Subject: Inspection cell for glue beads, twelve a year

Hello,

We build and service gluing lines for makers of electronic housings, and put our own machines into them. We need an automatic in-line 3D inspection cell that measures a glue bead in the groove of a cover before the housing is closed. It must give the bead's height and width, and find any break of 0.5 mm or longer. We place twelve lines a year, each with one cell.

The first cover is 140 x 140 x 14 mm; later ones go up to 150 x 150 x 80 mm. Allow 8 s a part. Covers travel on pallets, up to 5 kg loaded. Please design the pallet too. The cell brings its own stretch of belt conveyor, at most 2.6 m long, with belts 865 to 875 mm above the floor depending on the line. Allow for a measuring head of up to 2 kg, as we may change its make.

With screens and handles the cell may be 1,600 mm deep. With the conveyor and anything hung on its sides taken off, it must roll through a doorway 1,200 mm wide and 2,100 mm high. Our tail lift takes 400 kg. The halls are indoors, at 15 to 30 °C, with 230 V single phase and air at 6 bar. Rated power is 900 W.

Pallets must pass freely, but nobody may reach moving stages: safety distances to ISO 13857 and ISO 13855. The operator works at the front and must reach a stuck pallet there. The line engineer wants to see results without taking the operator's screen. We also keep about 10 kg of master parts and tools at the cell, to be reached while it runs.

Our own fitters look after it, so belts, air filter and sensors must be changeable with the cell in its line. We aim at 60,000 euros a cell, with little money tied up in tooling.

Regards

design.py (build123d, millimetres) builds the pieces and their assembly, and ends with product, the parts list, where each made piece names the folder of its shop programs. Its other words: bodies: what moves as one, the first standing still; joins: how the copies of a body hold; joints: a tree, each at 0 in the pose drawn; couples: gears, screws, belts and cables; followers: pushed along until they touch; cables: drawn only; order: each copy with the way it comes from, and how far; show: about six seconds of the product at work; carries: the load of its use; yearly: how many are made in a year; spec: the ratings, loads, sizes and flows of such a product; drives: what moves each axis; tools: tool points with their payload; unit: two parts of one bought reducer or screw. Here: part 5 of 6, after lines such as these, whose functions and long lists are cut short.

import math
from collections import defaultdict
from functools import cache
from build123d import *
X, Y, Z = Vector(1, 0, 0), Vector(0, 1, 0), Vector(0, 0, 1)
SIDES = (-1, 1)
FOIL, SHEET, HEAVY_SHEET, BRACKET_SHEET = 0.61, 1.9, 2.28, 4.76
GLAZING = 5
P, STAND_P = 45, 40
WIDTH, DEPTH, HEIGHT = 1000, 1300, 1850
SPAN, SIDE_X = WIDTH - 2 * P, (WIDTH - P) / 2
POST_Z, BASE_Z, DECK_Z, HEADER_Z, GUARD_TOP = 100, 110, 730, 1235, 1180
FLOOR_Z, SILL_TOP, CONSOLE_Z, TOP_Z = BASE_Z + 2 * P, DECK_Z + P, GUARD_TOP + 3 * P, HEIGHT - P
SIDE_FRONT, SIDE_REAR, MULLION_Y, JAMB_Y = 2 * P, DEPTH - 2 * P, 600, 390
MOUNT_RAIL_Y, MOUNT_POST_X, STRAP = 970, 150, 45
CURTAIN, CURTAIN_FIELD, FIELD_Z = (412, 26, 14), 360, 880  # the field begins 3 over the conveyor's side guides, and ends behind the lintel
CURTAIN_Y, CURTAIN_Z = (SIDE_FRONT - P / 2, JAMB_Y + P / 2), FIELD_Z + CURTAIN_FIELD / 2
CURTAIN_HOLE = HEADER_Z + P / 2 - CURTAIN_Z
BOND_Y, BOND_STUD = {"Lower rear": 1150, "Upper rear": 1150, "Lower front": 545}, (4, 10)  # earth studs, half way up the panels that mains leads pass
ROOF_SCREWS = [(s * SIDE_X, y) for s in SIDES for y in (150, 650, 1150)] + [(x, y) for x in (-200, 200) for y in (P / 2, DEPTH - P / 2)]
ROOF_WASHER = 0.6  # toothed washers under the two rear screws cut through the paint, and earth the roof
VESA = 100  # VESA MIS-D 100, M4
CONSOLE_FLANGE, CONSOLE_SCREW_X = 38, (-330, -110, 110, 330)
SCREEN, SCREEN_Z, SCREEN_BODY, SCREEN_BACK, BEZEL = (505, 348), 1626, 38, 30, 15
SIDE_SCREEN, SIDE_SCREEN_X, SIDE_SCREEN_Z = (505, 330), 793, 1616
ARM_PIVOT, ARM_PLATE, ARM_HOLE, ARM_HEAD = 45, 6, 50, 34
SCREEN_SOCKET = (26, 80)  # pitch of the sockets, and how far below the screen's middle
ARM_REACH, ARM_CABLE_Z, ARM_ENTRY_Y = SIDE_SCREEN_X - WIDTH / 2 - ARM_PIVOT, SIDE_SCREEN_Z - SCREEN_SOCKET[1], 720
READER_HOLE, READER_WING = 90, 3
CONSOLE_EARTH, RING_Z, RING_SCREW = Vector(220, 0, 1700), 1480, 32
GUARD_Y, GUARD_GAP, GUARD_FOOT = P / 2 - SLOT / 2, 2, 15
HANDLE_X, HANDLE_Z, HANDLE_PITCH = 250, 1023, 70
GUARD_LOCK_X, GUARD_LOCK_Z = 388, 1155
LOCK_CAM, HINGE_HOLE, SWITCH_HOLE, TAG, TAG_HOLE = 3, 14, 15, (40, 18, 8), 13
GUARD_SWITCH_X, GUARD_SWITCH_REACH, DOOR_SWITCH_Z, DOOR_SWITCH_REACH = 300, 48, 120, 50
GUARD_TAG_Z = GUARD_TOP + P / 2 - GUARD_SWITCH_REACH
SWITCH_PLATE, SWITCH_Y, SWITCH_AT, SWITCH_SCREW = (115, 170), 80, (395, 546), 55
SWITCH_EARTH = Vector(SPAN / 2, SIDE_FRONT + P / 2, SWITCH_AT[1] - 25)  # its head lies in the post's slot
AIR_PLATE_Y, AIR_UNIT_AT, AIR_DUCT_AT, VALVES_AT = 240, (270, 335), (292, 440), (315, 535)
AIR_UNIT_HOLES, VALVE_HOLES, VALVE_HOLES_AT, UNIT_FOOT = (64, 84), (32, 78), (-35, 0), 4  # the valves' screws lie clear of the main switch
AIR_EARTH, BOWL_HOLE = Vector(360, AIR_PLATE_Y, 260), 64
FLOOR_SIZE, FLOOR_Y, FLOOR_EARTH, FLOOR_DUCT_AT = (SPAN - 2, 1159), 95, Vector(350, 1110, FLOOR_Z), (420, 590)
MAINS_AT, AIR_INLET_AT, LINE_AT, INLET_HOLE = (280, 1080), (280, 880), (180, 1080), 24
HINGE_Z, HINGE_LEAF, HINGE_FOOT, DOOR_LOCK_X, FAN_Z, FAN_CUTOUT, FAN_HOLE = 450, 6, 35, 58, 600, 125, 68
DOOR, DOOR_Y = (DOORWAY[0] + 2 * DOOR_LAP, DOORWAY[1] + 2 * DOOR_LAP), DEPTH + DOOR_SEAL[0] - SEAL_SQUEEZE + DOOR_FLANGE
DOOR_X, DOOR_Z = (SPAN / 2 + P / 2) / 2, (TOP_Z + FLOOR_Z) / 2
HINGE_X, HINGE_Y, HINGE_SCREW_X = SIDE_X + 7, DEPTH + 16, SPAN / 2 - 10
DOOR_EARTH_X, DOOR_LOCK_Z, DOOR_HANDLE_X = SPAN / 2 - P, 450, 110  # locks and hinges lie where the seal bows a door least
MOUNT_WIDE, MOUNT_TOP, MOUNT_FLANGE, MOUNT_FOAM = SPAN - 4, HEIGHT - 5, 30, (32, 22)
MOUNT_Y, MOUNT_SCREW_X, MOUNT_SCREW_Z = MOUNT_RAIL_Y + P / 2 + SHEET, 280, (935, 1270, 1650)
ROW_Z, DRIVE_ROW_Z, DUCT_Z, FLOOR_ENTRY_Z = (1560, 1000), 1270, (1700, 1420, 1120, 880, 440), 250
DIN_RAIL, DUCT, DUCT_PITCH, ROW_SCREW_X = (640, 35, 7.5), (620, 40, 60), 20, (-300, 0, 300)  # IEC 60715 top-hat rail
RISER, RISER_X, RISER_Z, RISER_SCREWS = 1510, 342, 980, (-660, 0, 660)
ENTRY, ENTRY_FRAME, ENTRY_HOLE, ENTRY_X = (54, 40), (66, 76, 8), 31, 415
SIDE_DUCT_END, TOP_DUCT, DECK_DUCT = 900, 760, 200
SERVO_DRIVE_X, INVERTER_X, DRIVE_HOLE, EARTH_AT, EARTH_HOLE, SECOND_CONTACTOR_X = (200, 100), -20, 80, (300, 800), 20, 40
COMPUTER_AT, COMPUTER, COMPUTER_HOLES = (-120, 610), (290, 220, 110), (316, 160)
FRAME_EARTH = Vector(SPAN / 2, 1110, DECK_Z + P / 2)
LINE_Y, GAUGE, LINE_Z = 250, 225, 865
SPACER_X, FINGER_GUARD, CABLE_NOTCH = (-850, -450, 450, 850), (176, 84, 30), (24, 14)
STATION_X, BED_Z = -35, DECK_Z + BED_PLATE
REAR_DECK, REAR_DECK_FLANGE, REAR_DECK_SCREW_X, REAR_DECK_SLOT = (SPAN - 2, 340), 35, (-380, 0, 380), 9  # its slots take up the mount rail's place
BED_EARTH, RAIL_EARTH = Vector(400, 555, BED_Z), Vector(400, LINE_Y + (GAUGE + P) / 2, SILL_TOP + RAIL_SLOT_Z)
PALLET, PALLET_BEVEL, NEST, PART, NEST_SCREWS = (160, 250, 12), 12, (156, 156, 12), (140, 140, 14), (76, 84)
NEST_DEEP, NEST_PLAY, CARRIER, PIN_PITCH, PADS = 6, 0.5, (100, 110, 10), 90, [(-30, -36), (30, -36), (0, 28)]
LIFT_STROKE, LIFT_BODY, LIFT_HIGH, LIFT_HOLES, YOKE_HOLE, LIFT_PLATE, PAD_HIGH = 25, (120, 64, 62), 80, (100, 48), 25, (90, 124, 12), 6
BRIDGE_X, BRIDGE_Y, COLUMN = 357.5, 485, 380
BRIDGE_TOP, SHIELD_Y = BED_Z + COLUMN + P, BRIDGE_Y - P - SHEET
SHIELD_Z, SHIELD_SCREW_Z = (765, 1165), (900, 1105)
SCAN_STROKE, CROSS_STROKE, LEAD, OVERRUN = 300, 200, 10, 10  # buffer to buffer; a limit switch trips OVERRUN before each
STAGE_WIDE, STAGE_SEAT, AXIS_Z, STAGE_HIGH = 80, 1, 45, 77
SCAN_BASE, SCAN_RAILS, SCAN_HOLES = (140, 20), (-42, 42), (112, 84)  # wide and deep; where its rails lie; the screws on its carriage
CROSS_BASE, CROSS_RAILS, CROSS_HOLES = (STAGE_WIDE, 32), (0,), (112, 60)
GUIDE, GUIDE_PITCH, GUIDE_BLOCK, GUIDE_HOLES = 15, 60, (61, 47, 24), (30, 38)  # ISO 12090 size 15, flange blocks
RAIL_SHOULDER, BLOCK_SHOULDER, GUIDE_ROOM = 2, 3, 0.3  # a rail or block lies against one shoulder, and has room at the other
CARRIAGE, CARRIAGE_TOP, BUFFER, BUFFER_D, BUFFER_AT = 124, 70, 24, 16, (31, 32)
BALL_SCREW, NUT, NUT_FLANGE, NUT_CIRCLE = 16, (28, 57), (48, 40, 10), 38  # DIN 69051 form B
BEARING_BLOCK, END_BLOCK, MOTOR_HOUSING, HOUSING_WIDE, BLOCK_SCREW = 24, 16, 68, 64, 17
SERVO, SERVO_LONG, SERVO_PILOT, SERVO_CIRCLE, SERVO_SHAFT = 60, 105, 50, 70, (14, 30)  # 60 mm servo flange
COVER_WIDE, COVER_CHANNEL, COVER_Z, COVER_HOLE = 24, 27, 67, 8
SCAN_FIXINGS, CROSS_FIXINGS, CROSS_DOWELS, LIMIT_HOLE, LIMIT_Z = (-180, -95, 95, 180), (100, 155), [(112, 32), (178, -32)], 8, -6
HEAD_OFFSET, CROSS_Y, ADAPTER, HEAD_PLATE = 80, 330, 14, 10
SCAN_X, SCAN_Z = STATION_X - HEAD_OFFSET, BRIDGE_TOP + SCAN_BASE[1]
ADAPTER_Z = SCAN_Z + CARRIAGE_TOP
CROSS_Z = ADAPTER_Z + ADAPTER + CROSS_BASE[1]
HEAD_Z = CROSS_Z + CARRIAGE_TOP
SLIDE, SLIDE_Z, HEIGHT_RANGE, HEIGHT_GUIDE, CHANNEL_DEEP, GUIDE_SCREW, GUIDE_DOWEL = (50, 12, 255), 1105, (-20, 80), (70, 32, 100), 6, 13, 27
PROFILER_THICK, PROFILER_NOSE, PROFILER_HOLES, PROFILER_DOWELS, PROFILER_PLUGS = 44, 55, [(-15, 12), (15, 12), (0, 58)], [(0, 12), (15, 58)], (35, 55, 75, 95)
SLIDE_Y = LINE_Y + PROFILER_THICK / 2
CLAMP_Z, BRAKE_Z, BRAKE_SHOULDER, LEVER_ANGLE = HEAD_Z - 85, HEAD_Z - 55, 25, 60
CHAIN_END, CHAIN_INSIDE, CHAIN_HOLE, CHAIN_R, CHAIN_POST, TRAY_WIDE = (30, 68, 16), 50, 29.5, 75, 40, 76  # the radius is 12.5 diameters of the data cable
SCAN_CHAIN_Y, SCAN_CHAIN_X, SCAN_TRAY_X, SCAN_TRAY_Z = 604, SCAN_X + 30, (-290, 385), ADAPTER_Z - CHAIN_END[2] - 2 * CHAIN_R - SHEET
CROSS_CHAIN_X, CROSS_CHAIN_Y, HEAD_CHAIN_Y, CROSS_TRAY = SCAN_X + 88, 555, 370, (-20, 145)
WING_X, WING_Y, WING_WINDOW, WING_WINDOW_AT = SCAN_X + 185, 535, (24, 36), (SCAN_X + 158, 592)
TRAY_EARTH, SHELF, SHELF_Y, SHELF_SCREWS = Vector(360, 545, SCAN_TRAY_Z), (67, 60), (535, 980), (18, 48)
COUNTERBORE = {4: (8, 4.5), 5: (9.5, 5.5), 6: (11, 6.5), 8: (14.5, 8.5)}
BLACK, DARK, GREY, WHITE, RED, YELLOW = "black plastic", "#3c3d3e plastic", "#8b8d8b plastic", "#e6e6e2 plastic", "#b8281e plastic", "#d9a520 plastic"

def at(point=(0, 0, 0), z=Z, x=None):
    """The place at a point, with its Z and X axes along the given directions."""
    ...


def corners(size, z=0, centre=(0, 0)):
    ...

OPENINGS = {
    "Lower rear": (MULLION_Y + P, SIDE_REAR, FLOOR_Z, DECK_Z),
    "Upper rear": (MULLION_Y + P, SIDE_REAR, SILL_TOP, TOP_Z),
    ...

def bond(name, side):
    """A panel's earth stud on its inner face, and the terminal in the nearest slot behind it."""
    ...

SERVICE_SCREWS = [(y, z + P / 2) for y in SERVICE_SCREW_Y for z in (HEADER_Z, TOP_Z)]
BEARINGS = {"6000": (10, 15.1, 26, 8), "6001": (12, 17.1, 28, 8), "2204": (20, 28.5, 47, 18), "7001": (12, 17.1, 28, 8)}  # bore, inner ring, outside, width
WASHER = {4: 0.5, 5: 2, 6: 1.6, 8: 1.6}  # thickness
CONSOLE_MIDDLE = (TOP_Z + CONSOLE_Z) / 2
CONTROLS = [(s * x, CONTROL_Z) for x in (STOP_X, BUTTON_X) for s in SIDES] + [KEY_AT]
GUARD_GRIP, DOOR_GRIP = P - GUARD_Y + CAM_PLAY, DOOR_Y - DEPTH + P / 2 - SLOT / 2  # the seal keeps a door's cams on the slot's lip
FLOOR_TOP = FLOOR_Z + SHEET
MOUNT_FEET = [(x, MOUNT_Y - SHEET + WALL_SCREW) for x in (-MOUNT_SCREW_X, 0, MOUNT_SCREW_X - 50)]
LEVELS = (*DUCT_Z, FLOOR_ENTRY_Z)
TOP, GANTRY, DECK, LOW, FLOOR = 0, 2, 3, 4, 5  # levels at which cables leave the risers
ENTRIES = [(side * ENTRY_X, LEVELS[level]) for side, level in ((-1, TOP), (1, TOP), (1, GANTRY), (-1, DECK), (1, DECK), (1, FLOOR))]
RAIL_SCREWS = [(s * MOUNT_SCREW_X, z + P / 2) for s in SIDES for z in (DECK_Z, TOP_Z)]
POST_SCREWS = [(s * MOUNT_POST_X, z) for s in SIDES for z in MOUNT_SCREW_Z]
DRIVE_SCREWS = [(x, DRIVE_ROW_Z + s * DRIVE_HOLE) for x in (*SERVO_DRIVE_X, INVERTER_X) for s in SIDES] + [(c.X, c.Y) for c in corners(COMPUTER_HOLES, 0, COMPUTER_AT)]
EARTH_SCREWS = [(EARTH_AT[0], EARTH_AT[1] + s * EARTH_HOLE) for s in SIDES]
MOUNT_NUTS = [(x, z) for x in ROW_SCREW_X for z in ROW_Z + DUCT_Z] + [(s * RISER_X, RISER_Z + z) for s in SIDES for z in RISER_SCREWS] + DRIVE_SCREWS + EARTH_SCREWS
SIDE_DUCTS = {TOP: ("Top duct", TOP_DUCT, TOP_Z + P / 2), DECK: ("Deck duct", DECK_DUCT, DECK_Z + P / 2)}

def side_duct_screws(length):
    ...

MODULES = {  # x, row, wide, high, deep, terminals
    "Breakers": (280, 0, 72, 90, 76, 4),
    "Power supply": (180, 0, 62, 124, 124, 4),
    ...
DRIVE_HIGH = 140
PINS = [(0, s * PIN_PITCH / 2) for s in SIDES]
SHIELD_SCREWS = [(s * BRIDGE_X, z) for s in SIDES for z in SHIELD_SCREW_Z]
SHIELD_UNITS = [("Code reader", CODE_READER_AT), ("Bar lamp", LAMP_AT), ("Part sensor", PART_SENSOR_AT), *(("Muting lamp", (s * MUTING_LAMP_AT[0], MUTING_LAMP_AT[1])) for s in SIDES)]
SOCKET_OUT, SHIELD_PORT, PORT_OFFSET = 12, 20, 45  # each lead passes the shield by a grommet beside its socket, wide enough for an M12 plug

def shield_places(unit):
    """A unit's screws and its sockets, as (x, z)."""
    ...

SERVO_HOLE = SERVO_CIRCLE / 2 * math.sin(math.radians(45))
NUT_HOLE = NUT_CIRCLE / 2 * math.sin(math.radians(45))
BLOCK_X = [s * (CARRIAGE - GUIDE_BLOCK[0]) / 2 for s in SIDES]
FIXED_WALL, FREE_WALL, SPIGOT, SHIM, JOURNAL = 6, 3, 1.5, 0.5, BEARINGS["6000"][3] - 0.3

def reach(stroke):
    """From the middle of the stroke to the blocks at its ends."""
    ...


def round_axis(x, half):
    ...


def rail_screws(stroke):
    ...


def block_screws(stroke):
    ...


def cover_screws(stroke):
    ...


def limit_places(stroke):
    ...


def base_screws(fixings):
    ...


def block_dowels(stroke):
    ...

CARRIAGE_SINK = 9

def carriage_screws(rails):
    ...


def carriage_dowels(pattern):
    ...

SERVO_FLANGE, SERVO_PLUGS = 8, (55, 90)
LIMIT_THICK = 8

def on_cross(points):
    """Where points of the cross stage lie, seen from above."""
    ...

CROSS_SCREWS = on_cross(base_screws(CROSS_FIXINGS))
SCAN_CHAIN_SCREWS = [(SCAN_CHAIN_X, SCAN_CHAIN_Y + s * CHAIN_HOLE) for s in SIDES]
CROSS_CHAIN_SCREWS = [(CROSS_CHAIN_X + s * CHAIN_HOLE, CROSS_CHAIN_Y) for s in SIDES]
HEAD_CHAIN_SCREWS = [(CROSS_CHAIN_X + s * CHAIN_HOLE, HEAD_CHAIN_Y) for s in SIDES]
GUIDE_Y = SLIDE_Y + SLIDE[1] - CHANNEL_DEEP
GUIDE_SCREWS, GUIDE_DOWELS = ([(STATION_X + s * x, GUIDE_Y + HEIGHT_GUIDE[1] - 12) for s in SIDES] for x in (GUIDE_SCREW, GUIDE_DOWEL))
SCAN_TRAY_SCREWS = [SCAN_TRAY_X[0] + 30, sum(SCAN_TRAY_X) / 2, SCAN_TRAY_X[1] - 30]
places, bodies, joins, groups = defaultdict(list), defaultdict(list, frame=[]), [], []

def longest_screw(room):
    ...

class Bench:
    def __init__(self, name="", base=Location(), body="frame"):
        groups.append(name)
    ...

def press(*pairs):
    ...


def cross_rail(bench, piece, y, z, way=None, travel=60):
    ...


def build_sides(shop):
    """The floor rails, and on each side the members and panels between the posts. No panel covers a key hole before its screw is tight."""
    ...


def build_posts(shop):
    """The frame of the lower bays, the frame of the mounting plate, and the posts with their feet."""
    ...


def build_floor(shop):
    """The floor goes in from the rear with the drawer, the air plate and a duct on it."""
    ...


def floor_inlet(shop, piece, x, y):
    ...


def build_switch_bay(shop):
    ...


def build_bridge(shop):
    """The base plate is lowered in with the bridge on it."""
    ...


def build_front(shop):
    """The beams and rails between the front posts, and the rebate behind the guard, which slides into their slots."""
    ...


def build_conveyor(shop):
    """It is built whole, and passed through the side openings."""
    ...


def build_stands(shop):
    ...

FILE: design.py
def build_station(shop):
    """The lift, the light shield with what it carries, and the pallet."""
    foot, top = Vector(STATION_X, LINE_Y, BED_Z), LIFT_HIGH + LIFT_PLATE[2]
    shop.unit(["Lift cylinder", ("Lift rod", "lift")], at(foot), Z, 150)
    shop.screws("Cap", 6, 60, [foot + c for c in corners(LIFT_HOLES, LIFT_BODY[2] - 14)], Z)
    table = shop.aside("lift plate", "lift")
    table.put("Lift plate", at(foot + Z * top))
    for piece, (x, y) in zip(("Round pin", "Diamond pin", "Rest pad", "Rest pad", "Rest pad"), PINS + PADS):
        table.put(piece, at(foot + (x, y, top)), Z, 15)
    seats = [foot + (x, y, LIFT_HIGH) for x, y in PINS]
    table.washers("Thick washer M5", seats, -Z)
    table.screws("Button", 5, 10, [seat - Z * WASHER[5] for seat in seats], -Z)
    shop.fit(table, Z)
    shop.screws("Cap", 6, 12, [foot + (s * YOKE_HOLE, 0, top - COUNTERBORE[6][1]) for s in SIDES], Z, "lift")

    shield = shop.aside("shield")
    sheet = shield.put("Light shield", at(Y * (SHIELD_Y + SHEET), -Y))
    for screws, sockets in map(shield_places, SHIELD_UNITS):
        shield.clinch_nuts(sheet, [(x, SHIELD_Y + SHEET, z) for x, z in screws], Y)
        press(*((shield.put("Shield grommet", at((x + PORT_OFFSET, SHIELD_Y, z), Y), -Y, 10), sheet) for x, z in sockets))
    points = [(x, SHIELD_Y + SHEET, z) for x, z in SHIELD_SCREWS]
    shop.hammer_nuts(5, points, -Y, Z)
    shop.fit(shield, path=[[0, -4, 0], [0, 0, HEIGHT - SHIELD_Z[0] + P]])
    shop.slot_screws(5, points, -Y, SHEET)
    for unit in SHIELD_UNITS:
        piece, (x, z) = unit
        shop.put(piece, at((x, SHIELD_Y, z), -Y), -Y)
        shop.screws("Button", 4, 8, [(x, SHIELD_Y - UNIT_FOOT, z) for x, z in shield_places(unit)[0]], -Y)

    top = Vector(STATION_X, LINE_Y, LINE_Z + PALLET[2])
    shop.put("Pallet", at(top - Z * PALLET[2]), Z, 100, "pallet")
    nest, under, floor = shop.aside("nest", "nest"), top - Z * CARRIER[2], NEST[2] - NEST_DEEP
    carrier = nest.put("Nest carrier", at(under))
    for x, y in PINS:
        press((nest.put("Pallet bush", at(under + (x, y, 0)), Z, 20), carrier))
    nest.put("Nest", at(top), Z)
    nest.screws("Countersunk", 4, 12, [top + c for c in corners(NEST_SCREWS, floor)], Z)
    joins.append([nest.put("Workpiece", at(top + Z * floor), Z), "Nest-1", "rests"])
    shop.fit(nest, Z, 100)


STAGES = {"Scan": (SCAN_STROKE, SCAN_BASE, SCAN_RAILS, "Scan carriage", SCAN_HOLES), "Cross": (CROSS_STROKE, CROSS_BASE, CROSS_RAILS, "Carriage", CROSS_HOLES)}


def build_stage(name, place, carrier, plugs):
    """A stage on its own bench; its bodies are named after it. The servo's plugs look along plugs."""
    stroke, (wide, deep), rails, table, pattern = STAGES[name]
    stage, end, axis = Bench("stage", place, carrier), reach(stroke), Z * AXIS_Z
    slide, spindle = f"{name.lower()} slide", f"{name.lower()} spindle"
    base = stage.put(f"{name} base", at())
    for y in rails:
        stage.put(f"{name} guideway", at(Y * y), Z)
        stage.screws("Cap", 4, 20, [(x, y, GUIDE - 5.3) for x in rail_screws(stroke)], Z)
        for x in BLOCK_X:
            stage.put("Guide block", at((x, y, 0)), X, end + CARRIAGE, slide)
    stage.dowels(base, block_dowels(stroke), Z)

    drive = stage.aside("screw drive")
    screw, _ = drive.step([drive.add(f"{name} screw", at(axis), spindle), drive.add(f"{name} nut", at(axis + X * CARRIAGE / 2), slide)])
    table = drive.put(table, at(), -X, end + CARRIAGE, slide)
    drive.screws("Cap", 5, 16, round_axis(CARRIAGE / 2 + NUT_FLANGE[2] - 3, NUT_HOLE), X, slide)
    fixed, flange_x = drive.aside("fixed bearing"), end + BEARING_BLOCK + MOTOR_HOUSING
    fixed.put("Bearing block", at(X * end))
    for k in (0, 1):
        fixed.bearing("7001", at(axis + X * (end + FIXED_WALL + k * BEARINGS["7001"][3]), X), X, spindle, carrier)
    drive.fit(fixed, X, 80)
    drive.put("Shim ring", at(axis + X * (end + FIXED_WALL + 16), X), X, 40)
    drive.put("Bearing locknut", at(axis + X * (end + FIXED_WALL + 16), X), X, 80, spindle)
    drive.put("Motor housing", at(axis + X * (end + BEARING_BLOCK), X), X)
    drive.screws("Cap", 5, 30, round_axis(end + COUNTERBORE[5][1], SERVO_HOLE), -X, then=Z * STAGE_HIGH, sunk=COUNTERBORE[5][1])
    coupling = drive.put("Coupling", at(axis + X * (end + FIXED_WALL + 32), X), X, 80, spindle)
    _, rotor = drive.unit(["Servo stator", ("Servo rotor", spindle)], at(axis + X * flange_x, X, plugs.cross(X)), X)
    joins.extend([[coupling, screw, "clamp"], [coupling, rotor, "clamp"]])
    drive.screws("Cap", 5, 16, round_axis(flange_x + SERVO_FLANGE, SERVO_HOLE), X)
    drive.put("End block", at(X * -end, Z, -X), -X)
    shoulder = axis - X * (end + FREE_WALL + 1)
    drive.bearing("6000", at(shoulder, -X), -X, spindle, carrier)
    drive.washers("Thick washer M5", [shoulder - X * BEARINGS["6000"][3]], -X, spindle)
    drive.screws("Button", 5, 10, [shoulder - X * (BEARINGS["6000"][3] + WASHER[5])], -X, spindle)
    for s in SIDES:
        drive.step([drive.add("Buffer", at((s * end, k * BUFFER_AT[0], BUFFER_AT[1]), X * -s)) for k in SIDES], X * -s, 10)
    stage.fit(drive, Z)
    head = COUNTERBORE[6][1] - deep
    stage.screws("Cap", 6, longest_screw(13 - STAGE_SEAT - head), [(x, y, head) for x, y in block_screws(stroke)], -Z)
    stage.screws("Cap", 5, 45, [c - Z * CARRIAGE_SINK for c in carriage_screws(rails)], Z, slide)
    stage.dowel_pair(table, carriage_dowels(pattern), Z, slide)
    stage.put(f"{name} cover", at(Z * COVER_Z), Z)
    stage.screws("Button", 3, 6, [(x, y, COVER_Z + FOIL) for x, y in cover_screws(stroke)], Z)
    for x in limit_places(stroke):
        stage.put("Limit switch", at((x, wide / 2, LIMIT_Z)), Y)
        stage.screws("Cap", 3, 12, [(x + s * LIMIT_HOLE / 2, wide / 2 + LIMIT_THICK, LIMIT_Z) for s in SIDES], Y)
    return stage


def chain_end(bench, screws, z, up, along, length=20, under=0):
    """An end link on the face at z, over what lies under it."""
    (x0, y0), (x1, y1) = screws
    bench.put("Chain end", at(Vector((x0 + x1) / 2, (y0 + y1) / 2, z) + up * under, up, along), up, 20)
    bench.screws("Button", 4, length, [Vector(x, y, z) + up * (under + CHAIN_END[2]) for x, y in screws], up)


def build_gantry(shop):
    seat = RAIL_SHOULDER - COUNTERBORE[6][1]
    points = [(SCAN_X + x, BRIDGE_Y + y, BRIDGE_TOP) for x, y in base_screws(SCAN_FIXINGS)]
    shop.hammer_nuts(6, points, Z, X)
    shop.fit(build_stage("Scan", at((SCAN_X, BRIDGE_Y, SCAN_Z)), "frame", Y), Z, HEIGHT - BRIDGE_TOP + P)
    shop.slot_screws(6, points, Z, SCAN_BASE[1] + seat, "Cap")
    points = [(SPAN / 2, MULLION_Y + P / 2, SCAN_TRAY_Z + z) for z in SHELF_SCREWS]
    shop.hammer_nuts(5, points, -X, Z)
    shop.put("Cable shelf", at((SPAN / 2, 0, SCAN_TRAY_Z)), -X, 20)
    shop.slot_screws(5, points, -X, SHEET)
    points = [(x, BRIDGE_Y + P, BRIDGE_TOP - P / 2) for x in SCAN_TRAY_SCREWS]
    shop.hammer_nuts(5, points, Y, X)
    shelf = shop.aside("scan tray")
    shelf.clinch_nuts(shelf.put("Scan tray", at((0, BRIDGE_Y + P, SCAN_TRAY_Z))), [(*p, SCAN_TRAY_Z) for p in SCAN_CHAIN_SCREWS], -Z)
    shelf.earth_stud(TRAY_EARTH, Z, SHEET)
    shop.fit(shelf, Y, 100)
    shop.slot_screws(5, points, Y, SHEET)
    chain_end(shop, SCAN_CHAIN_SCREWS, SCAN_TRAY_Z + SHEET, Z, X)

    saddle, top = shop.aside("adapter", "scan slide"), ADAPTER_Z + ADAPTER
    saddle.dowel_pair(saddle.put("Stage adapter", at(Z * top)), [(*p, top) for p in on_cross(CROSS_DOWELS)], Z)
    chain_end(saddle, SCAN_CHAIN_SCREWS, ADAPTER_Z, -Z, X, 25)
    saddle.put("Cross tray", at((CROSS_CHAIN_X, CROSS_CHAIN_Y, top)), Z)
    chain_end(saddle, CROSS_CHAIN_SCREWS, top, Z, Y, 25, SHEET)
    shop.fit(saddle, Z, HEIGHT - BRIDGE_TOP)
    shop.screws("Button", 5, 25, corners(SCAN_HOLES, top, (SCAN_X, BRIDGE_Y)), Z, "scan slide")
    shop.fit(build_stage("Cross", at((SCAN_X, CROSS_Y, CROSS_Z), Z, Y), "scan slide", -Z), Z, HEIGHT - BRIDGE_TOP)
    shop.screws("Cap", 6, 40, [(*p, CROSS_Z + seat) for p in CROSS_SCREWS], Z, "scan slide")

    head, top = shop.aside("head", "cross slide"), HEAD_Z + HEAD_PLATE
    head.dowel_pair(head.put("Height guide", at((STATION_X, GUIDE_Y, HEAD_Z))), [(*p, HEAD_Z) for p in GUIDE_DOWELS], Z)
    head.put("Head plate", at(Z * top), Z)
    head.screws("Button", 6, 20, [(*p, top) for p in GUIDE_SCREWS], Z)
    head.step([head.add("Chain post", at((*p, top))) for p in HEAD_CHAIN_SCREWS], Z, 10)
    chain_end(head, HEAD_CHAIN_SCREWS, top + CHAIN_POST, Z, Y, 25)
    shop.fit(head, Z, HEIGHT - BRIDGE_TOP)
    shop.screws("Button", 5, 20, [(*p, top) for p in on_cross(corners(CROSS_HOLES))], Z, "cross slide")
    sensor, foot = shop.aside("sensor", "sensor"), Vector(STATION_X, SLIDE_Y, SLIDE_Z)
    sensor.dowel_pair(sensor.put("Height slide", at(foot, -Y)), [foot + (x, 0, z) for x, z in PROFILER_DOWELS], -Y)
    sensor.put("Profiler", at(foot, -Y), -Y)
    sensor.screws("Cap", 5, 55, [foot + (x, -PROFILER_THICK, z) for x, z in PROFILER_HOLES], -Y)
    shop.fit(sensor, -Y)
    brake, face = shop.aside("brake", "cross slide"), Vector(STATION_X, SLIDE_Y, BRAKE_Z)
    brake.put("Brake screw", at(face + Y * SLIDE[1], -Y))
    brake.put("Brake spring", at(face - Y * WASHER[8], -Y), Y, 40)
    brake.put("Washer M8", at(face, -Y), Y, 30)
    shop.fit(brake, -Y, 30)
    shop.put("Clamping lever", at((STATION_X, SLIDE_Y, CLAMP_Z), -Y, X.rotate(Axis.Y, -LEVER_ANGLE)), -Y, 40, "cross slide")


def build_rear_deck(shop):
    """It goes in from the rear, under the mount rail, and is screwed from below."""
    front = MULLION_Y + P
    rows = [([(x, y, z) for x in REAR_DECK_SCREW_X], way) for y, z, way in ((front, DECK_Z - P / 2, Y), (MOUNT_RAIL_Y, DECK_Z, -Z))]
    for points, way in rows:
        shop.hammer_nuts(5, points, way, X)
    shop.put("Rear deck", at((0, front, DECK_Z)), path=[[0, 0, -4], [0, DEPTH - front + P, 0]])
    for points, way in rows:
        shop.slot_screws(5, points, way, SHEET)


def build_switchgear(shop):
    """The wired mounting plate goes in from the rear, and parts the switch room from the rest of the cabinet."""
    panel, back = shop.aside("switchgear"), MOUNT_Y - SHEET

    def place(x, z):
        return at((x, MOUNT_Y, z), Y, -X)

    nuts = MOUNT_NUTS + [(x, z + s * ENTRY_HOLE) for x, z in ENTRIES for s in SIDES]
    panel.clinch_nuts(panel.put("Mounting plate", at(Y * back, Y, -X)), [(x, back, z) for x, z in nuts], -Y)
    for x, z in ENTRIES:
        panel.cable_entry(Vector(x, MOUNT_Y, z), Y)
    rails = []
    for z in ROW_Z:
        rails.append(panel.put("Top-hat rail", place(0, z), Y))
        panel.screws("Button", 4, 6, [(x, MOUNT_Y + 1, z) for x in ROW_SCREW_X], Y)
    for z in DUCT_Z:
        panel.put("Long duct", place(0, z), Y)
        panel.screws("Button", 4, 8, [(x, MOUNT_Y + 2, z) for x in ROW_SCREW_X], Y)
    modules = [(x + s * wide / 2, row, piece) for piece, (x, row, wide, *_) in MODULES.items() for s in (SIDES if piece == "Signal terminals" else [0])]
    modules.append((SECOND_CONTACTOR_X, 0, "Contactor"))
    for x, row, piece in sorted(modules):
        joins.append([panel.put(piece, place(x, ROW_Z[row]), X, DIN_RAIL[0] / 2 + MODULES[piece][2] / 2 - x + 1), rails[row], "clamp"])
    for s in SIDES:
        panel.put("Riser duct", at((s * RISER_X, MOUNT_Y, RISER_Z), Y, Z), Y)
        panel.screws("Button", 4, 8, [(s * RISER_X, MOUNT_Y + 2, RISER_Z + z) for z in RISER_SCREWS], Y)
    for piece, x in zip(("Servo drive", "Servo drive", "Inverter"), (*SERVO_DRIVE_X, INVERTER_X)):
        panel.put(piece, place(x, DRIVE_ROW_Z), Y)
    panel.put("Computer", place(*COMPUTER_AT), Y)
    panel.put("Earth bar", place(*EARTH_AT), Y)
    feet = [Vector(x, MOUNT_Y + 3, z) for x, z in EARTH_SCREWS]
    panel.washers("Toothed washer", feet, Y)
    panel.screws("Button", 4, 8, [(x, MOUNT_Y + 3, z) for x, z in DRIVE_SCREWS] + [foot + Y * WASHER[4] for foot in feet], Y)
    for s in SIDES:
        for level, sheet in (("Lower", f"Lower rear panel-{1 + (s > 0)}"), ("Upper", "Entry panel-1" if s > 0 else "Upper rear panel-1")):
            _, _, bottom, top = OPENINGS[f"{level} rear"]
            foot = (s * (SIDE_X - SHEET / 2), back + MOUNT_FLANGE - MOUNT_FOAM[1] / 2 - 2, (bottom + top) / 2)
            joins.append([shop.put(f"{level} foam", at(foot, Z, X * -s), X * -s, 40), sheet, "glue"])
    fixings = [([(x, back, z) for x, z in screws], along) for screws, along in ((RAIL_SCREWS, X), (POST_SCREWS, Z))]
    for points, along in fixings:
        shop.hammer_nuts(8, points, Y, along)
    shop.fit(panel, path=[[0, 0, 12], [0, DEPTH - back + P, 0]])
    for points, _ in fixings:
        shop.slot_screws(8, points, Y, SHEET)
    shop.screws("Button", 4, 8, [(*p, FLOOR_TOP + SHEET) for p in MOUNT_FEET], Z, then=Y * 2 * P)
    floor_inlet(shop, "Mains inlet", *MAINS_AT)
    floor_inlet(shop, "Line socket", *LINE_AT)
    shop.earth_terminal(FRAME_EARTH, -X, -Y)
    for s in SIDES:
        for name in ("Lower rear", "Upper rear"):
            shop.earth_terminal(bond(name, s)[1], X * -s, -Y, Z)
    side_ducts(shop, TOP)


def side_ducts(shop, level):
    piece, length, z = SIDE_DUCTS[level]
    for s in SIDES:
        middle, inward = Vector(s * SPAN / 2, SIDE_DUCT_END - length / 2, z), X * -s
        points = [middle + Y * y for y in side_duct_screws(length)]
        shop.hammer_nuts(5, points, inward, Y)
        shop.put(piece, at(middle, inward), inward, 20)
        shop.slot_screws(5, points, inward, 2, then=Z * P, sunk=DUCT[2])


def build_side_fittings(shop):
    """On the inner slots of each side: a duct, a cable ring, and the light curtain across the opening."""
    side_ducts(shop, DECK)
    for s in SIDES:
        x, inward = s * SPAN / 2, X * -s
        for piece, y, look in zip(("Curtain emitter", "Curtain receiver"), CURTAIN_Y, (Y, -Y)):
            points = [(x, y, CURTAIN_Z + k * CURTAIN_HOLE) for k in SIDES]
            for point, along in zip(points, (Z, Y if y > JAMB_Y else Z)):  # the receiver's upper screw is in the lintel
                shop.hammer_nuts(5, [point], inward, along)
            shop.put(piece, at((x, y, CURTAIN_Z), inward, look.cross(inward)), inward, 20)
            shop.slot_screws(5, points, inward, CURTAIN[2] - COUNTERBORE[5][1], "Cap", then=Z * P, sunk=COUNTERBORE[5][1])
        point = Vector(x, SIDE_FRONT - P / 2, RING_Z)
        shop.hammer_nuts(5, [point], inward, Z)
        shop.put("Cable ring", at(point + Y * RING_SCREW, inward, Z * s), inward)
        shop.slot_screws(5, [point], inward, 4)


def build_console(shop):
    console = shop.aside("console")
    console.put("Console", at(Z * CONSOLE_MIDDLE, Y))
    console.earth_stud(CONSOLE_EARTH, Y, HEAVY_SHEET)
    console.unit(["Monitor", "Monitor glass"], at(Z * SCREEN_Z, -Y), -Y)
    console.screws("Button", 4, 10, [(c.X, HEAVY_SHEET, c.Y) for c in corners((VESA, VESA), 0, (0, SCREEN_Z))], Y)
    rows = [([(x, P / 2, z) for x in CONSOLE_SCREW_X], way) for z, way in ((CONSOLE_Z, Z), (TOP_Z, -Z))]
    for points, way in rows:
        shop.hammer_nuts(5, points, way, X)
    shop.fit(console, -Y)
    for points, way in rows:
        shop.slot_screws(5, points, way, HEAVY_SHEET, then=Y * P)
    for parts, (x, z) in zip([["Stop collar", "Stop mushroom"]] * 2 + [["Push button"]] * 2 + [["Key switch", "Key barrel"]], CONTROLS):
        shop.unit(parts, at((x, 0, z), -Y), -Y)
        shop.put("Contact block", at((x, HEAVY_SHEET, z), Y), Y, 3 * P)
    press((shop.put("Grommet", at((0, P, TOP_Z + P / 2), -Y), -Y), "Front top rail-1"))
    points = [(s * READER_HOLE, 0, TOP_Z + P / 2) for s in SIDES]
    shop.hammer_nuts(5, points, -Y, X)
    shop.put("Badge reader", at(Z * (TOP_Z + P / 2), -Y), -Y, 100)
    shop.slot_screws(5, points, -Y, READER_WING)

    points = [(WIDTH / 2, y, z) for y, z in SERVICE_SCREWS]
    shop.hammer_nuts(5, points, X, Y)
    shop.put("Service panel", at(X * WIDTH / 2, X), X)
    shop.slot_screws(5, points, X, SHEET)
    shop.cable_entry(Vector(SIDE_X + SHEET / 2, ARM_ENTRY_Y, ARM_CABLE_Z), X)
    wall = Vector(WIDTH / 2, MULLION_Y + P / 2, SIDE_SCREEN_Z)
    press((shop.put("Grommet", at((SPAN / 2, wall.Y, ARM_CABLE_Z), X), X), "Right mullion-1"))
    points, head = [wall + Z * s * ARM_HOLE for s in SIDES], wall + X * (ARM_PIVOT + ARM_REACH)
    shop.hammer_nuts(8, points, X, Z)
    shop.step([shop.add("Arm bracket", at(wall)), shop.add("Arm", at(wall + X * ARM_PIVOT), "arm"), shop.add("Arm head", at(head), "side screen")], X)
    shop.slot_screws(8, points, X, ARM_PLATE)
    shop.unit([("Side monitor", "side screen"), ("Side monitor glass", "side screen")], at(head - Y * ARM_HEAD, -Y), -Y)
    shop.screws("Button", 4, 12, [head + (c.X, 4 - ARM_HEAD, c.Y) for c in corners((VESA, VESA))], Y, "side screen")


def lock(bench, piece, face, out, toward, thick, name):
    bench.unit([piece, (f"{piece} spindle", name)], at(face, out, toward), out)
    bench.put("Lock nut", at(face - out * thick, -out), -out, 40)


def lock_cam(shop, face, out, toward, grip, name, **way):
    back = face - out * (grip + LOCK_CAM)
    shop.put("Lock cam", at(back, out, toward), body=name, **way)
    shop.screws("Button", 5, 10, [back], -out, name, then=out * -P)


def safety_switch(shop, piece, point, inward, toward):
    along = inward.cross(toward)
    points = [Vector(point) + along * s * SWITCH_HOLE for s in SIDES]
    shop.hammer_nuts(5, points, inward, along)
    shop.put(piece, at(point, inward, along), inward)
    shop.slot_screws(5, points, inward, 20, "Cap")


def switch_tag(bench, face, inward, along, thick):
    """Inside a door or guard whose outer face is at face."""
    bench.put("Switch tag", at(face + inward * thick, inward, along), inward)
    length = longest_screw(thick + TAG[2] - 0.5)
    bench.step([bench.add(f"One-way screw M4x{length}", at(face + along * s * TAG_HOLE, -inward)) for s in SIDES], -inward, length + 2)


GUARD_PIVOT, GUARD_TILT = Vector(0, GUARD_Y, SILL_TOP), 20
GUARD_LOCKS = [(Vector(s * GUARD_LOCK_X, GUARD_Y, GUARD_LOCK_Z), f"{name} guard lock") for s, name in zip(SIDES, ("left", "right"))]
DOORS = list(zip(SIDES, ("left", "right")))
DOOR_LOCKS = {side: [(Vector(s * DOOR_LOCK_X, DOOR_Y, DOOR_Z + k * DOOR_LOCK_Z), f"{level} {side} door lock") for k, level in zip(SIDES, ("lower", "upper"))] for s, side in DOORS}


def build_guard(shop):
    """It is stood in the beam's slot and tipped upright, where the switches' magnets hold it until it is locked or pulled."""
    for s in SIDES:
        safety_switch(shop, "Guard switch", (s * GUARD_SWITCH_X, P, GUARD_TOP + P / 2), Y, -Z)
    guard = shop.aside("guard", "guard")
    guard.put("Guard", at(Y * (GUARD_Y + GLAZING), -Y))
    for s in SIDES:
        guard.put("Guard handle", at((s * HANDLE_X, GUARD_Y, HANDLE_Z), -Y), -Y)
        seats = [Vector(s * HANDLE_X, GUARD_Y + GLAZING, HANDLE_Z + k * HANDLE_PITCH / 2) for k in SIDES]
        guard.washers("Thick washer M5", seats, Y)
        guard.screws("Button", 5, 20, [seat + Y * WASHER[5] for seat in seats], Y)
        switch_tag(guard, Vector(s * GUARD_SWITCH_X, GUARD_Y, GUARD_TAG_Z), Y, X, GLAZING)
    for face, name in GUARD_LOCKS:
        lock(guard, "Guard lock", face, -Y, Z, GLAZING, name)
    lean = math.radians(GUARD_TILT / 2)
    shop.fit(guard, turn={"at": list(GUARD_PIVOT), "axis": list(X), "angle": GUARD_TILT / 2}, path=[[0, -25 * math.sin(lean), 25 * math.cos(lean)], [0, -100, 0]])
    for face, name in GUARD_LOCKS:
        lock_cam(shop, face, -Y, Z, GUARD_GRIP, name, way=Y, travel=20)


def build_rear(shop):
    """The rear frame, its doors, and the roof."""
    y, frame = DEPTH - P / 2, shop.aside("rear frame")
    cross_rail(frame, "Rear base rail", y, BASE_Z + P)
    frame.member("Rear mullion", (0, y, FLOOR_Z), Z, X, X, SPAN / 2 + P)
    cross_rail(frame, "Rear top rail", y, TOP_Z + P / 2, X, SPAN)
    shop.fit(frame, Z, HEIGHT)
    for s, side in DOORS:
        safety_switch(shop, "Door switch", (0, DEPTH - P, DOOR_Z + s * DOOR_SWITCH_Z), -Y, X * s)
        seal = shop.put("Door seal", at((s * DOOR_X, DEPTH, DOOR_Z), Y), Y, 20)
        joins.extend([seal, member, "glue"] for member in ("Rear mullion-1", f"Rear post-{1 + (s > 0)}", "Rear base rail-1", "Rear top rail-1"))
        door, inside = shop.aside("door", f"{side} door"), DOOR_Y - SHEET
        door.put("Door", at((s * DOOR_X, DOOR_Y, DOOR_Z), -Y, X * s))
        door.put("Door handle", at((s * DOOR_HANDLE_X, DOOR_Y, DOOR_Z), Y), Y)
        door.screws("Button", 5, 12, [(s * DOOR_HANDLE_X, inside, DOOR_Z + k * HANDLE_PITCH / 2) for k in SIDES], -Y)
        switch_tag(door, Vector(s * DOOR_SWITCH_REACH, DOOR_Y, DOOR_Z + s * DOOR_SWITCH_Z), -Y, Z, SHEET)
        door.put("Outlet filter" if s > 0 else "Filter fan", at((s * DOOR_X, DOOR_Y, DOOR_Z + s * FAN_Z), Y), Y)
        door.screws("Button", 4, 10, [(c.X, inside, c.Y) for c in corners((2 * FAN_HOLE, 2 * FAN_HOLE), 0, (s * DOOR_X, DOOR_Z + s * FAN_Z))], -Y)
        for face, name in DOOR_LOCKS[side]:
            lock(door, "Door lock", face, Y, X * -s, SHEET, name)
        door.earth_stud(Vector(s * DOOR_EARTH_X, DOOR_Y, DOOR_Z), -Y, SHEET)
        heights = [DOOR_Z + k * HINGE_Z + j * HINGE_HOLE for k in SIDES for j in SIDES]
        for k in SIDES:
            pin = Vector(s * HINGE_X, HINGE_Y, DOOR_Z + k * HINGE_Z)
            door.step([door.add("Frame leaf", at(pin, Y, X * s), "frame"), door.add("Door leaf", at(pin, Y, X * -s))], Y)
        door.screws("Countersunk", 5, 16, [(s * HINGE_SCREW_X, DOOR_Y + HINGE_LEAF, z) for z in heights], Y)
        door.nuts(5, [(s * HINGE_SCREW_X, inside, z) for z in heights], -Y)
        points = [(s * SIDE_X, DEPTH, DOOR_Z + k * HINGE_Z + j * HINGE_FOOT) for k in SIDES for j in SIDES]
        shop.hammer_nuts(5, points, Y, Z)
        shop.fit(door, Y, 100)
        shop.slot_screws(5, points, Y, 5)
        for face, name in DOOR_LOCKS[side]:
            lock_cam(shop, face, Y, X * -s, DOOR_GRIP, name, path=[[0, -4, 0], [s * 30, 0, 0], [0, -2 * P, 0]])
    for x, y in ROOF_SCREWS:
        shop.hammer_nuts(5, [(x, y, HEIGHT)], Z, Y if abs(x) == SIDE_X else X)
    shop.put("Roof", at(Z * HEIGHT), Z)
    rear = [(x, y, HEIGHT) for x, y in ROOF_SCREWS if y > SIDE_REAR]
    shop.slot_screws(5, [(x, y, HEIGHT) for x, y in ROOF_SCREWS if y < SIDE_REAR], Z, SHEET)
    shop.washers("Toothed washer M5", [Vector(point) + Z * SHEET for point in rear], Z)
    shop.slot_screws(5, rear, Z, SHEET + ROOF_WASHER)


def build():
    shop = Bench("cell")
    for stage in (build_sides, build_posts, build_floor, build_switch_bay, build_bridge, build_side_fittings, build_front, build_conveyor, build_stands, build_station, build_gantry, build_rear_deck, build_switchgear, build_console, build_guard, build_rear):
        stage(shop)
    return shop.steps


# Cables and air tubes

POWER, MOTOR, ENCODER, SIGNAL, DATA, EARTH, AIR = "#77787a plastic", "#e0701e plastic", "#3d8a4a plastic", BLACK, "#2f7f86 plastic", "#9ab52a plastic", "#3a74c4 plastic"
LANE, LANES, FIRST_LANE, TRUNK_X = 9, 5, 14, 402  # pitch and number of the lanes in a duct, and where they pass a cable entry
DEVICES = {name: (x, ROW_Z[row], high) for name, (x, row, _, high, *_) in MODULES.items()} | {
    "Computer": (*COMPUTER_AT, COMPUTER[1]),
    "Second contactor": (SECOND_CONTACTOR_X, ROW_Z[0], MODULES["Contactor"][3]),
    **{name: (x, DRIVE_ROW_Z, DRIVE_HIGH) for name, x in zip(("Scan drive", "Cross drive", "Inverter"), (*SERVO_DRIVE_X, INVERTER_X))},
}
HINGE_LOOP = 160  # a cable hangs so far at a door's hinge, and lets it open flat
NOTCH_Y = LINE_Y + FINGER_GUARD[0] / 2 - 7  # where leads pass a finger guard
cables, taken = [], defaultdict(list)

def cable(d, finish, start, *moves, body="frame"):
    """A move is a point, (axis, coordinate), (axis, coordinate, bend radius), or the body that carries what follows."""
    route = [(body, Vector(start), 0)]
    for move in moves:
        if isinstance(move, str):
            body = move
        elif isinstance(move, Vector):
            route.append((body, move, 3 * d + 1))
        else:
            axis, to, radius = (*move, 3 * d + 1)[:3]
            if abs(far := to - route[-1][1].dot(axis)) > 0.01:
                route.append((body, route[-1][1] + axis * far, radius))
    legs = [(b[1] - a[1]).normalized() for a, b in zip(route, route[1:])]
    through = [(route[0][0], route[0][1], legs[0])]
    for (body, corner, radius), before, after in zip(route[1:], legs, legs[1:]):
        back = radius * math.tan(math.radians(before.get_angle(after)) / 2)
        for point, way in ((corner - before * back, before), (corner + after * back, after)):
            if (point - through[-1][1]).length > 0.5:
                through.append((body, point, way))
    through.append((route[-1][0], route[-1][1], legs[-1]))
    cables.append({"d": d, "finish": finish, "through": [[body, list(point), list(way)] for body, point, way in through]})


def through_ducts(device, duct, slot, level, to, side=1, fan=0):
    """From a device's terminal through a slot of its duct, by a riser to the level, and along that to x = to, in the first free lane. The lanes' ends fan out."""
    x, z, high = DEVICES[device]
    x += slot * DUCT_PITCH
    towards = 1 if DUCT_Z[duct] > z else -1
    runs = [(duct, x, to)] if level == duct else [(duct, x, side * RISER_X), (level, side * RISER_X, to)]
    runs = [(k, *sorted(ends)) for k, *ends in runs]
    tier, lane = next((t, n) for t in (0, towards, -towards) for n in range(LANES) if all(top < a or b < low for k, low, top in runs for a, b in taken[k, t, n]))
    for k, low, top in runs:
        taken[k, tier, lane].append((low, top))
    y, first, last, riser = MOUNT_Y + FIRST_LANE + LANE * lane, LEVELS[duct] + LANE * tier, LEVELS[level] + LANE * tier, side * (RISER_X + LANE * tier)
    bends = [(x, z + towards * high / 2), (x, first), *([] if level == duct else [(riser, first), (riser, last)]), (to + fan * lane, last)]
    return [Vector(u, y, v) for u, v in bends]


def link(d, finish, a, b, side=1):
    """Between two devices, each (name, duct, slot)."""
    x, z, high = DEVICES[b[0]]
    cable(d, finish, *through_ducts(*a, b[1], x + b[2] * DUCT_PITCH, side), (Z, z + math.copysign(high / 2, DUCT_Z[b[1]] - z)))


def trunk(device, duct, slot, side, level):
    """Out of the switch room by the cable entry of that side and level, to run forward in its duct or on its shelf."""
    route = through_ducts(device, duct, slot, level, side * TRUNK_X, side, side * LANE)
    if level in SIDE_DUCTS:
        route += [(Y, SIDE_DUCT_END + 35), (Z, SIDE_DUCTS[level][2] + route[-1].Z - LEVELS[level])]
    return route


def floor_run(k):
    """Along a lane of the floor's duct, to just behind the air plate."""
    return (Y, MOUNT_Y - 30), Vector(FLOOR_DUCT_AT[0] + LANE * (k % 3 - 1), FLOOR_DUCT_AT[1] + DUCT[0] / 2 + 12, FLOOR_TOP + 28 + LANE * (k // 3)), (Y, AIR_PLATE_Y + 22)


def on_deck(device, duct, slot, side, k):
    """Out of the deck's duct and down to the base plate, behind the bridge."""
    return *trunk(device, duct, slot, side, DECK), (Y, SIDE_DUCT_END - DECK_DUCT - 12), *(Vector(side * (TRUNK_X - 7), MULLION_Y + y, BED_Z + z) for y, z in ((P + 5, 10), (4 * k - 20, 4)))


def wire_switchgear():
    switch_back, (x, z) = SWITCH_Y + HEAVY_SHEET + 70, SWITCH_AT
    cable(8, POWER, (*MAINS_AT, FLOOR_TOP + 43), (Z, 320), (X, ENTRY_X - 4), (Z, FLOOR_ENTRY_Z - LANE), *floor_run(0), Vector(x, AIR_PLATE_Y + 22, z - 16), (Y, switch_back))
    cable(8, POWER, *trunk("Breakers", 0, -1, 1, FLOOR), *floor_run(1), Vector(x, AIR_PLATE_Y + 32, z + 16), (Y, switch_back))
    link(7, POWER, ("Breakers", 1, 0), ("Power supply", 1, 1))
    link(7, POWER, ("Breakers", 1, -1), ("Contactor", 1, 0))
    link(7, POWER, ("Contactor", 0, 0), ("Second contactor", 0, 0))
    link(7, POWER, ("Second contactor", 1, 0), ("Power terminals", 2, 1))
    for drive, slots in (("Scan drive", (2, -1)), ("Cross drive", (0, 1)), ("Inverter", (-1, 1))):
        link(7, POWER, ("Power terminals", 2, slots[0]), (drive, 2, slots[1]))
        link(4, SIGNAL, ("Safety relay", 1, -1), (drive, 1, 1))
        link(5, DATA, ("Controller", 1, 3), (drive, 1, 0))
    for contactor, slot in (("Contactor", -1), ("Second contactor", 1)):
        link(4, SIGNAL, ("Safety relay", 0, 1), (contactor, 0, slot))  # coil
        link(4, SIGNAL, ("Safety relay", 1, 1), (contactor, 1, slot))  # mirror contact
    link(6, SIGNAL, ("Power supply", 1, -1), ("Signal terminals", 2, 3), -1)
    link(8, POWER, ("Controller", 1, 0), ("Signal terminals", 2, 0), -1)
    link(4, SIGNAL, ("Safety relay", 1, 0), ("Signal terminals", 2, -2), -1)
    link(4, SIGNAL, ("Controller", 0, 2), ("Safety relay", 0, -1))
    link(4, SIGNAL, ("Controller", 0, -3), ("Network switch", 0, 0))
    link(5, DATA, ("Controller", 1, -2), ("Network switch", 1, 0))


def wire_earth():
    bar, clear = Vector(EARTH_AT[0], MOUNT_Y + 30, EARTH_AT[1]), MOUNT_Y + DUCT[2] + 12
    cable(4, EARTH, (MAINS_AT[0] - 10, MAINS_AT[1], FLOOR_TOP + 43), (Z, 280), (X, bar.X), (Z, bar.Z - 9), (Y, bar.Y))
    cable(4, EARTH, bar + X * 4, (Y, FRAME_EARTH.Y - 14), (Z, FRAME_EARTH.Z), (X, FRAME_EARTH.X - 12))
    cable(4, EARTH, bar - X * 4, (Y, clear), (Z, 340), (Y, FLOOR_EARTH.Y), (X, FLOOR_EARTH.X), (Z, FLOOR_Z + 10))
    cable(4, EARTH, *through_ducts("Power terminals", 3, 1, 3, EARTH_AT[0] - DUCT_PITCH), (Z, EARTH_AT[1]), (X, EARTH_AT[0] - 7))
    for s, side in DOORS:
        cable(4, EARTH, bar + Z * (4 + 5 * s), (Y, 1190), (X, s * DOOR_EARTH_X), (Z, DOOR_Z), (Y, 1225), (Z, DOOR_Z - HINGE_LOOP), f"{side} door", (Y, DOOR_Y - 35), (Z, DOOR_Z), (Y, DOOR_Y - 10))
    for name in BOND_Y:
        for s in SIDES:
            panel, terminal = bond(name, s)
            cable(4, EARTH, panel + X * -s * 6 + Y * 2, (Y, panel.Y + 14), Vector(terminal.X - s * 7.5, terminal.Y - 32, terminal.Z), (Y, terminal.Y - 20))
    x, switch_back = SWITCH_AT[0] + 7, SWITCH_Y + HEAVY_SHEET + 70
    cable(4, EARTH, *trunk("Power terminals", 3, 2, 1, FLOOR), *floor_run(2), Vector(x, AIR_PLATE_Y + 16, SWITCH_EARTH.Z), (Y, switch_back + 30), (X, SWITCH_EARTH.X - 10), (Y, SWITCH_EARTH.Y + 2))
    cable(4, EARTH, *trunk("Power terminals", 3, 2, 1, FLOOR), *floor_run(5), (Z, AIR_EARTH.Z + 10), Vector(AIR_EARTH.X + 25, AIR_PLATE_Y + 8, AIR_EARTH.Z), (X, AIR_EARTH.X + 2))
    cable(4, EARTH, *on_deck("Power terminals", 3, 0, 1, 6), (Y, BED_EARTH.Y + 12), BED_EARTH + (0, 2, 2))
    cable(4, EARTH, BED_EARTH + (0, -2, 2), (Y, RAIL_EARTH.Y + 35), Vector(RAIL_EARTH.X - 14, RAIL_EARTH.Y + 35, RAIL_EARTH.Z), (Y, RAIL_EARTH.Y + 12))
    cable(4, EARTH, *trunk("Power terminals", 2, 2, 1, GANTRY), (Y, 900), Vector(SPAN / 2 - 10, 820, SCAN_TRAY_Z + 6), (Y, TRAY_EARTH.Y), (X, TRAY_EARTH.X + 2))
    cable(4, EARTH, *trunk("Power terminals", 2, 1, 1, TOP), (Y, 84), (Z, CONSOLE_EARTH.Z), (X, CONSOLE_EARTH.X), (Y, 10))


def wire_computer():
    link(6, SIGNAL, ("Signal terminals", 3, -1), ("Computer", LOW, 5), -1)
    link(6, DATA, ("Network switch", 1, 0), ("Computer", LOW, -1), -1)
    for finish, source, x in ((DATA, ("Network switch", 1, 0), LINE_AT[0]), (SIGNAL, ("Signal terminals", 3, -6), LINE_AT[0] - DUCT_PITCH)):
        cable(6, finish, *through_ducts(*source, LOW, x, -1), (Z, 360), Vector((x + 2 * LINE_AT[0]) / 3, LINE_AT[1], 300), (Z, FLOOR_TOP + 33))
    socket_x, socket_z = SCREEN_SOCKET[0], SCREEN_Z - SCREEN_SOCKET[1]
    for d, finish, source, side, k in ((7, DATA, ("Computer", LOW, -5), -1, -1), (5, DATA, ("Computer", LOW, -3), -1, 0), (5, SIGNAL, ("Signal terminals", 3, 6), 1, 1)):
        cable(d, finish, *trunk(*source, side, TOP), (Y, 118 + LANE * (k == 0)), (Z, socket_z), (X, k * socket_x), (Y, -4))
    y, z = MULLION_Y + P / 2, ARM_CABLE_Z

    def arm(k):
        return "arm", Vector(WIDTH / 2 + ARM_PIVOT + 30, y + 4 * k, z - 25), Vector(SIDE_SCREEN_X - 55, y + 4 * k, z - 70), "side screen", Vector(SIDE_SCREEN_X + k * socket_x, y, z - 45), (Z, z), (Y, y - ARM_HEAD - 4)

    cable(6, DATA, *trunk("Computer", LOW, 3, 1, TOP), (Y, ARM_ENTRY_Y), (Z, z), (X, WIDTH / 2 + 25), *arm(1))
    cable(5, SIGNAL, *trunk("Signal terminals", 3, 5, 1, TOP), (Y, y), (Z, z), (X, WIDTH / 2 + 25), *arm(0))
    fan_z = DOOR_Z - FAN_Z
    cable(4, SIGNAL, *through_ducts("Signal terminals", 3, -6, LOW, -DOOR_EARTH_X, -1), (Y, 1225), (Z, fan_z - HINGE_LOOP), "left door", (Y, DOOR_Y - 30), (Z, fan_z), (X, -DOOR_X - (FAN_CUTOUT - 3) / 2))


def wire_console():
    sources = (("Safety relay", -1), ("Safety relay", 1), ("Controller", -1), ("Safety relay", 0), ("Safety relay", -1))  # both stop buttons, start, reset, key
    for k, ((x, z), (device, slot)) in enumerate(zip(CONTROLS, sources)):
        side = 1 if x > 0 else -1
        cable(5, SIGNAL, *trunk(device, 0, slot, side, TOP), (Y, 110 - LANE * (k // 2)), Vector(side * ENTRY_X, 110 - LANE * (k // 2), z), (X, x), (Y, HEAVY_SHEET + 46))
    cable(5, DATA, *trunk("Controller", 0, -2, -1, TOP), (Y, 110), Vector(0, 110, TOP_Z + P / 2), (Y, 0))
    for s in SIDES:
        cable(5, SIGNAL, *trunk("Safety relay", 0, 0, s, TOP), (Y, 102), (Z, GUARD_TOP + 5), (X, s * GUARD_SWITCH_X), (Y, P + 20))
        route = through_ducts("Safety relay", 0, 0, 0, DUCT_PITCH * (1 + s))
        cable(5, SIGNAL, *route, (Z, TOP_Z - 20), (Y, DEPTH - P - 10), Vector(s * 4, DEPTH - P - 10, DOOR_Z + 3 * DOOR_SWITCH_Z), Vector(s * 4 - 34 * (s < 0), DEPTH - P - 10, DOOR_Z + 2 * DOOR_SWITCH_Z), (Z, DOOR_Z + s * DOOR_SWITCH_Z + 25))
        for k, y in enumerate(CURTAIN_Y):
            x = s * (SPAN - CURTAIN[2]) / 2
            cable(4, SIGNAL, *trunk("Safety relay", 1, -1 + k, s, DECK), (Y, MULLION_Y + 2 * P - 10), Vector(x - s * 5 * (1 - k), MULLION_Y + P, BED_Z + 12), (Y, y), Vector(x, y, CURTAIN_Z - CURTAIN[0] / 2 + 2))


def wire_gantry():
    half, long = CHAIN_END[2] / 2, CHAIN_END[0] / 2
    low, high, bend_x = SCAN_TRAY_Z + SHEET + half, ADAPTER_Z - half, SCAN_CHAIN_X - long - SCAN_STROKE / 4 - 10
    lower, upper, bend_y = ADAPTER_Z + ADAPTER + SHEET + half, HEAD_Z + HEAD_PLATE + CHAIN_POST + half, CROSS_CHAIN_Y + long + CROSS_STROKE / 4 + 10
    scan_loop = ((X, bend_x - CHAIN_R, CHAIN_R), "scan slide", (Z, high, CHAIN_R))
    cross_loop = ((Y, bend_y + CHAIN_R, CHAIN_R), "cross slide", (Z, upper, CHAIN_R))
    for s in SIDES:
        cable(9, BLACK, (SCAN_CHAIN_X - long, SCAN_CHAIN_Y + s * CHAIN_HOLE, low), *scan_loop, (X, SCAN_CHAIN_X - long))
        cable(9, BLACK, (CROSS_CHAIN_X + s * CHAIN_HOLE, CROSS_CHAIN_Y + long, lower), *cross_loop, (Y, HEAD_CHAIN_Y + long), body="scan slide")

    def tray_run(source, y):
        """Along the shelf, and round to the scan tray."""
        return *trunk(*source, 1, GANTRY), (Y, 900), Vector(ENTRY_X - (y - SCAN_CHAIN_Y) / 2, 820, low), (Y, y)

    def chain(source, offset):
        return *tray_run(source, SCAN_CHAIN_Y + offset), *scan_loop

    plugs = [reach(stroke) + BEARING_BLOCK + MOTOR_HOUSING + z for stroke in (SCAN_STROKE, CROSS_STROKE) for z in SERVO_PLUGS]
    plug_out = SERVO / 2 + 14
    for d, finish, source, y, x in ((7, MOTOR, ("Scan drive", 2, 1), 568, plugs[0]), (6, ENCODER, ("Scan drive", 1, -1), 560, plugs[1])):
        cable(d, finish, *tray_run(source, y), (X, SCAN_X + x), (Z, SCAN_Z + AXIS_Z), (Y, BRIDGE_Y + plug_out))
    for d, finish, duct, offset, x, y in ((7, MOTOR, 2, 21, 70, plugs[2]), (6, ENCODER, 1, 13, 80, plugs[3])):
        cable(d, finish, *chain(("Cross drive", duct, -1), offset), (X, SCAN_X + x), (Y, CROSS_Y + y + 6 * (duct == 2)), (X, SCAN_X), (Z, CROSS_Z + AXIS_Z - plug_out))
    sources = ((6, DATA, ("Network switch", 1, 0)), (5, ENCODER, ("Scan drive", 2, 0)), (5, SIGNAL, ("Signal terminals", 2, 6)), (4, SIGNAL, ("Safety relay", 1, 1)))  # profiles, trigger, 24 V, laser enable
    for k, ((d, finish, source), plug) in enumerate(zip(sources, PROFILER_PLUGS)):
        saddle = ((X, WING_WINDOW_AT[0]), (Z, lower + 35 + 8 * k), (Y, CROSS_CHAIN_Y - 65 - 8 * k), Vector(CROSS_CHAIN_X + 10 * (k - 1.5), CROSS_CHAIN_Y - 65 - 8 * k, lower))
        head = ((Y, HEAD_CHAIN_Y - 60 + 8 * k), (X, STATION_X + plug), (Y, LINE_Y), (Z, HEAD_Z - 10), "sensor", (Z, SLIDE_Z + 86))
        cable(d, finish, *chain(source, 7 * k - 20), *saddle, *cross_loop, *head)

    # The two limit switches of a stage are in series
    (left, right), (front, rear) = limit_places(SCAN_STROKE), limit_places(CROSS_STROKE)
    y, x = BRIDGE_Y + (SCAN_BASE[0] + LIMIT_THICK) / 2, SCAN_X - (CROSS_BASE[0] + LIMIT_THICK) / 2
    cable(3.5, SIGNAL, (SCAN_X + left + 9, y, SCAN_Z), (X, SCAN_X + right - 9))
    cable(3.5, SIGNAL, *tray_run(("Signal terminals", 2, 5), y - 6), (X, SCAN_X + right + 100), Vector(SCAN_X + right + 100, y + 6, BRIDGE_TOP - 30), Vector(SCAN_X + right + 60, y, SCAN_Z), (X, SCAN_X + right + 9))
    cable(3.5, SIGNAL, (x, CROSS_Y + front + 9, CROSS_Z), (Y, CROSS_Y + rear - 9), body="scan slide")
    cable(3.5, SIGNAL, *chain(("Signal terminals", 2, 4), 6.5), (X, SCAN_X + 90), (Y, SCAN_CHAIN_Y + TRAY_WIDE / 2 + 7), (X, x), (Z, CROSS_Z), (Y, CROSS_Y + rear + 9))


def through_shield(unit, port=0):
    """Over the base plate, up behind the shield, and through a grommet to a unit's socket."""
    x, z = shield_places(unit)[1][port]
    return (X, x + PORT_OFFSET), (Y, SHIELD_Y + 45 + LANE * port), (Z, z), (Y, SHIELD_Y - SOCKET_OUT), (X, x + 10)
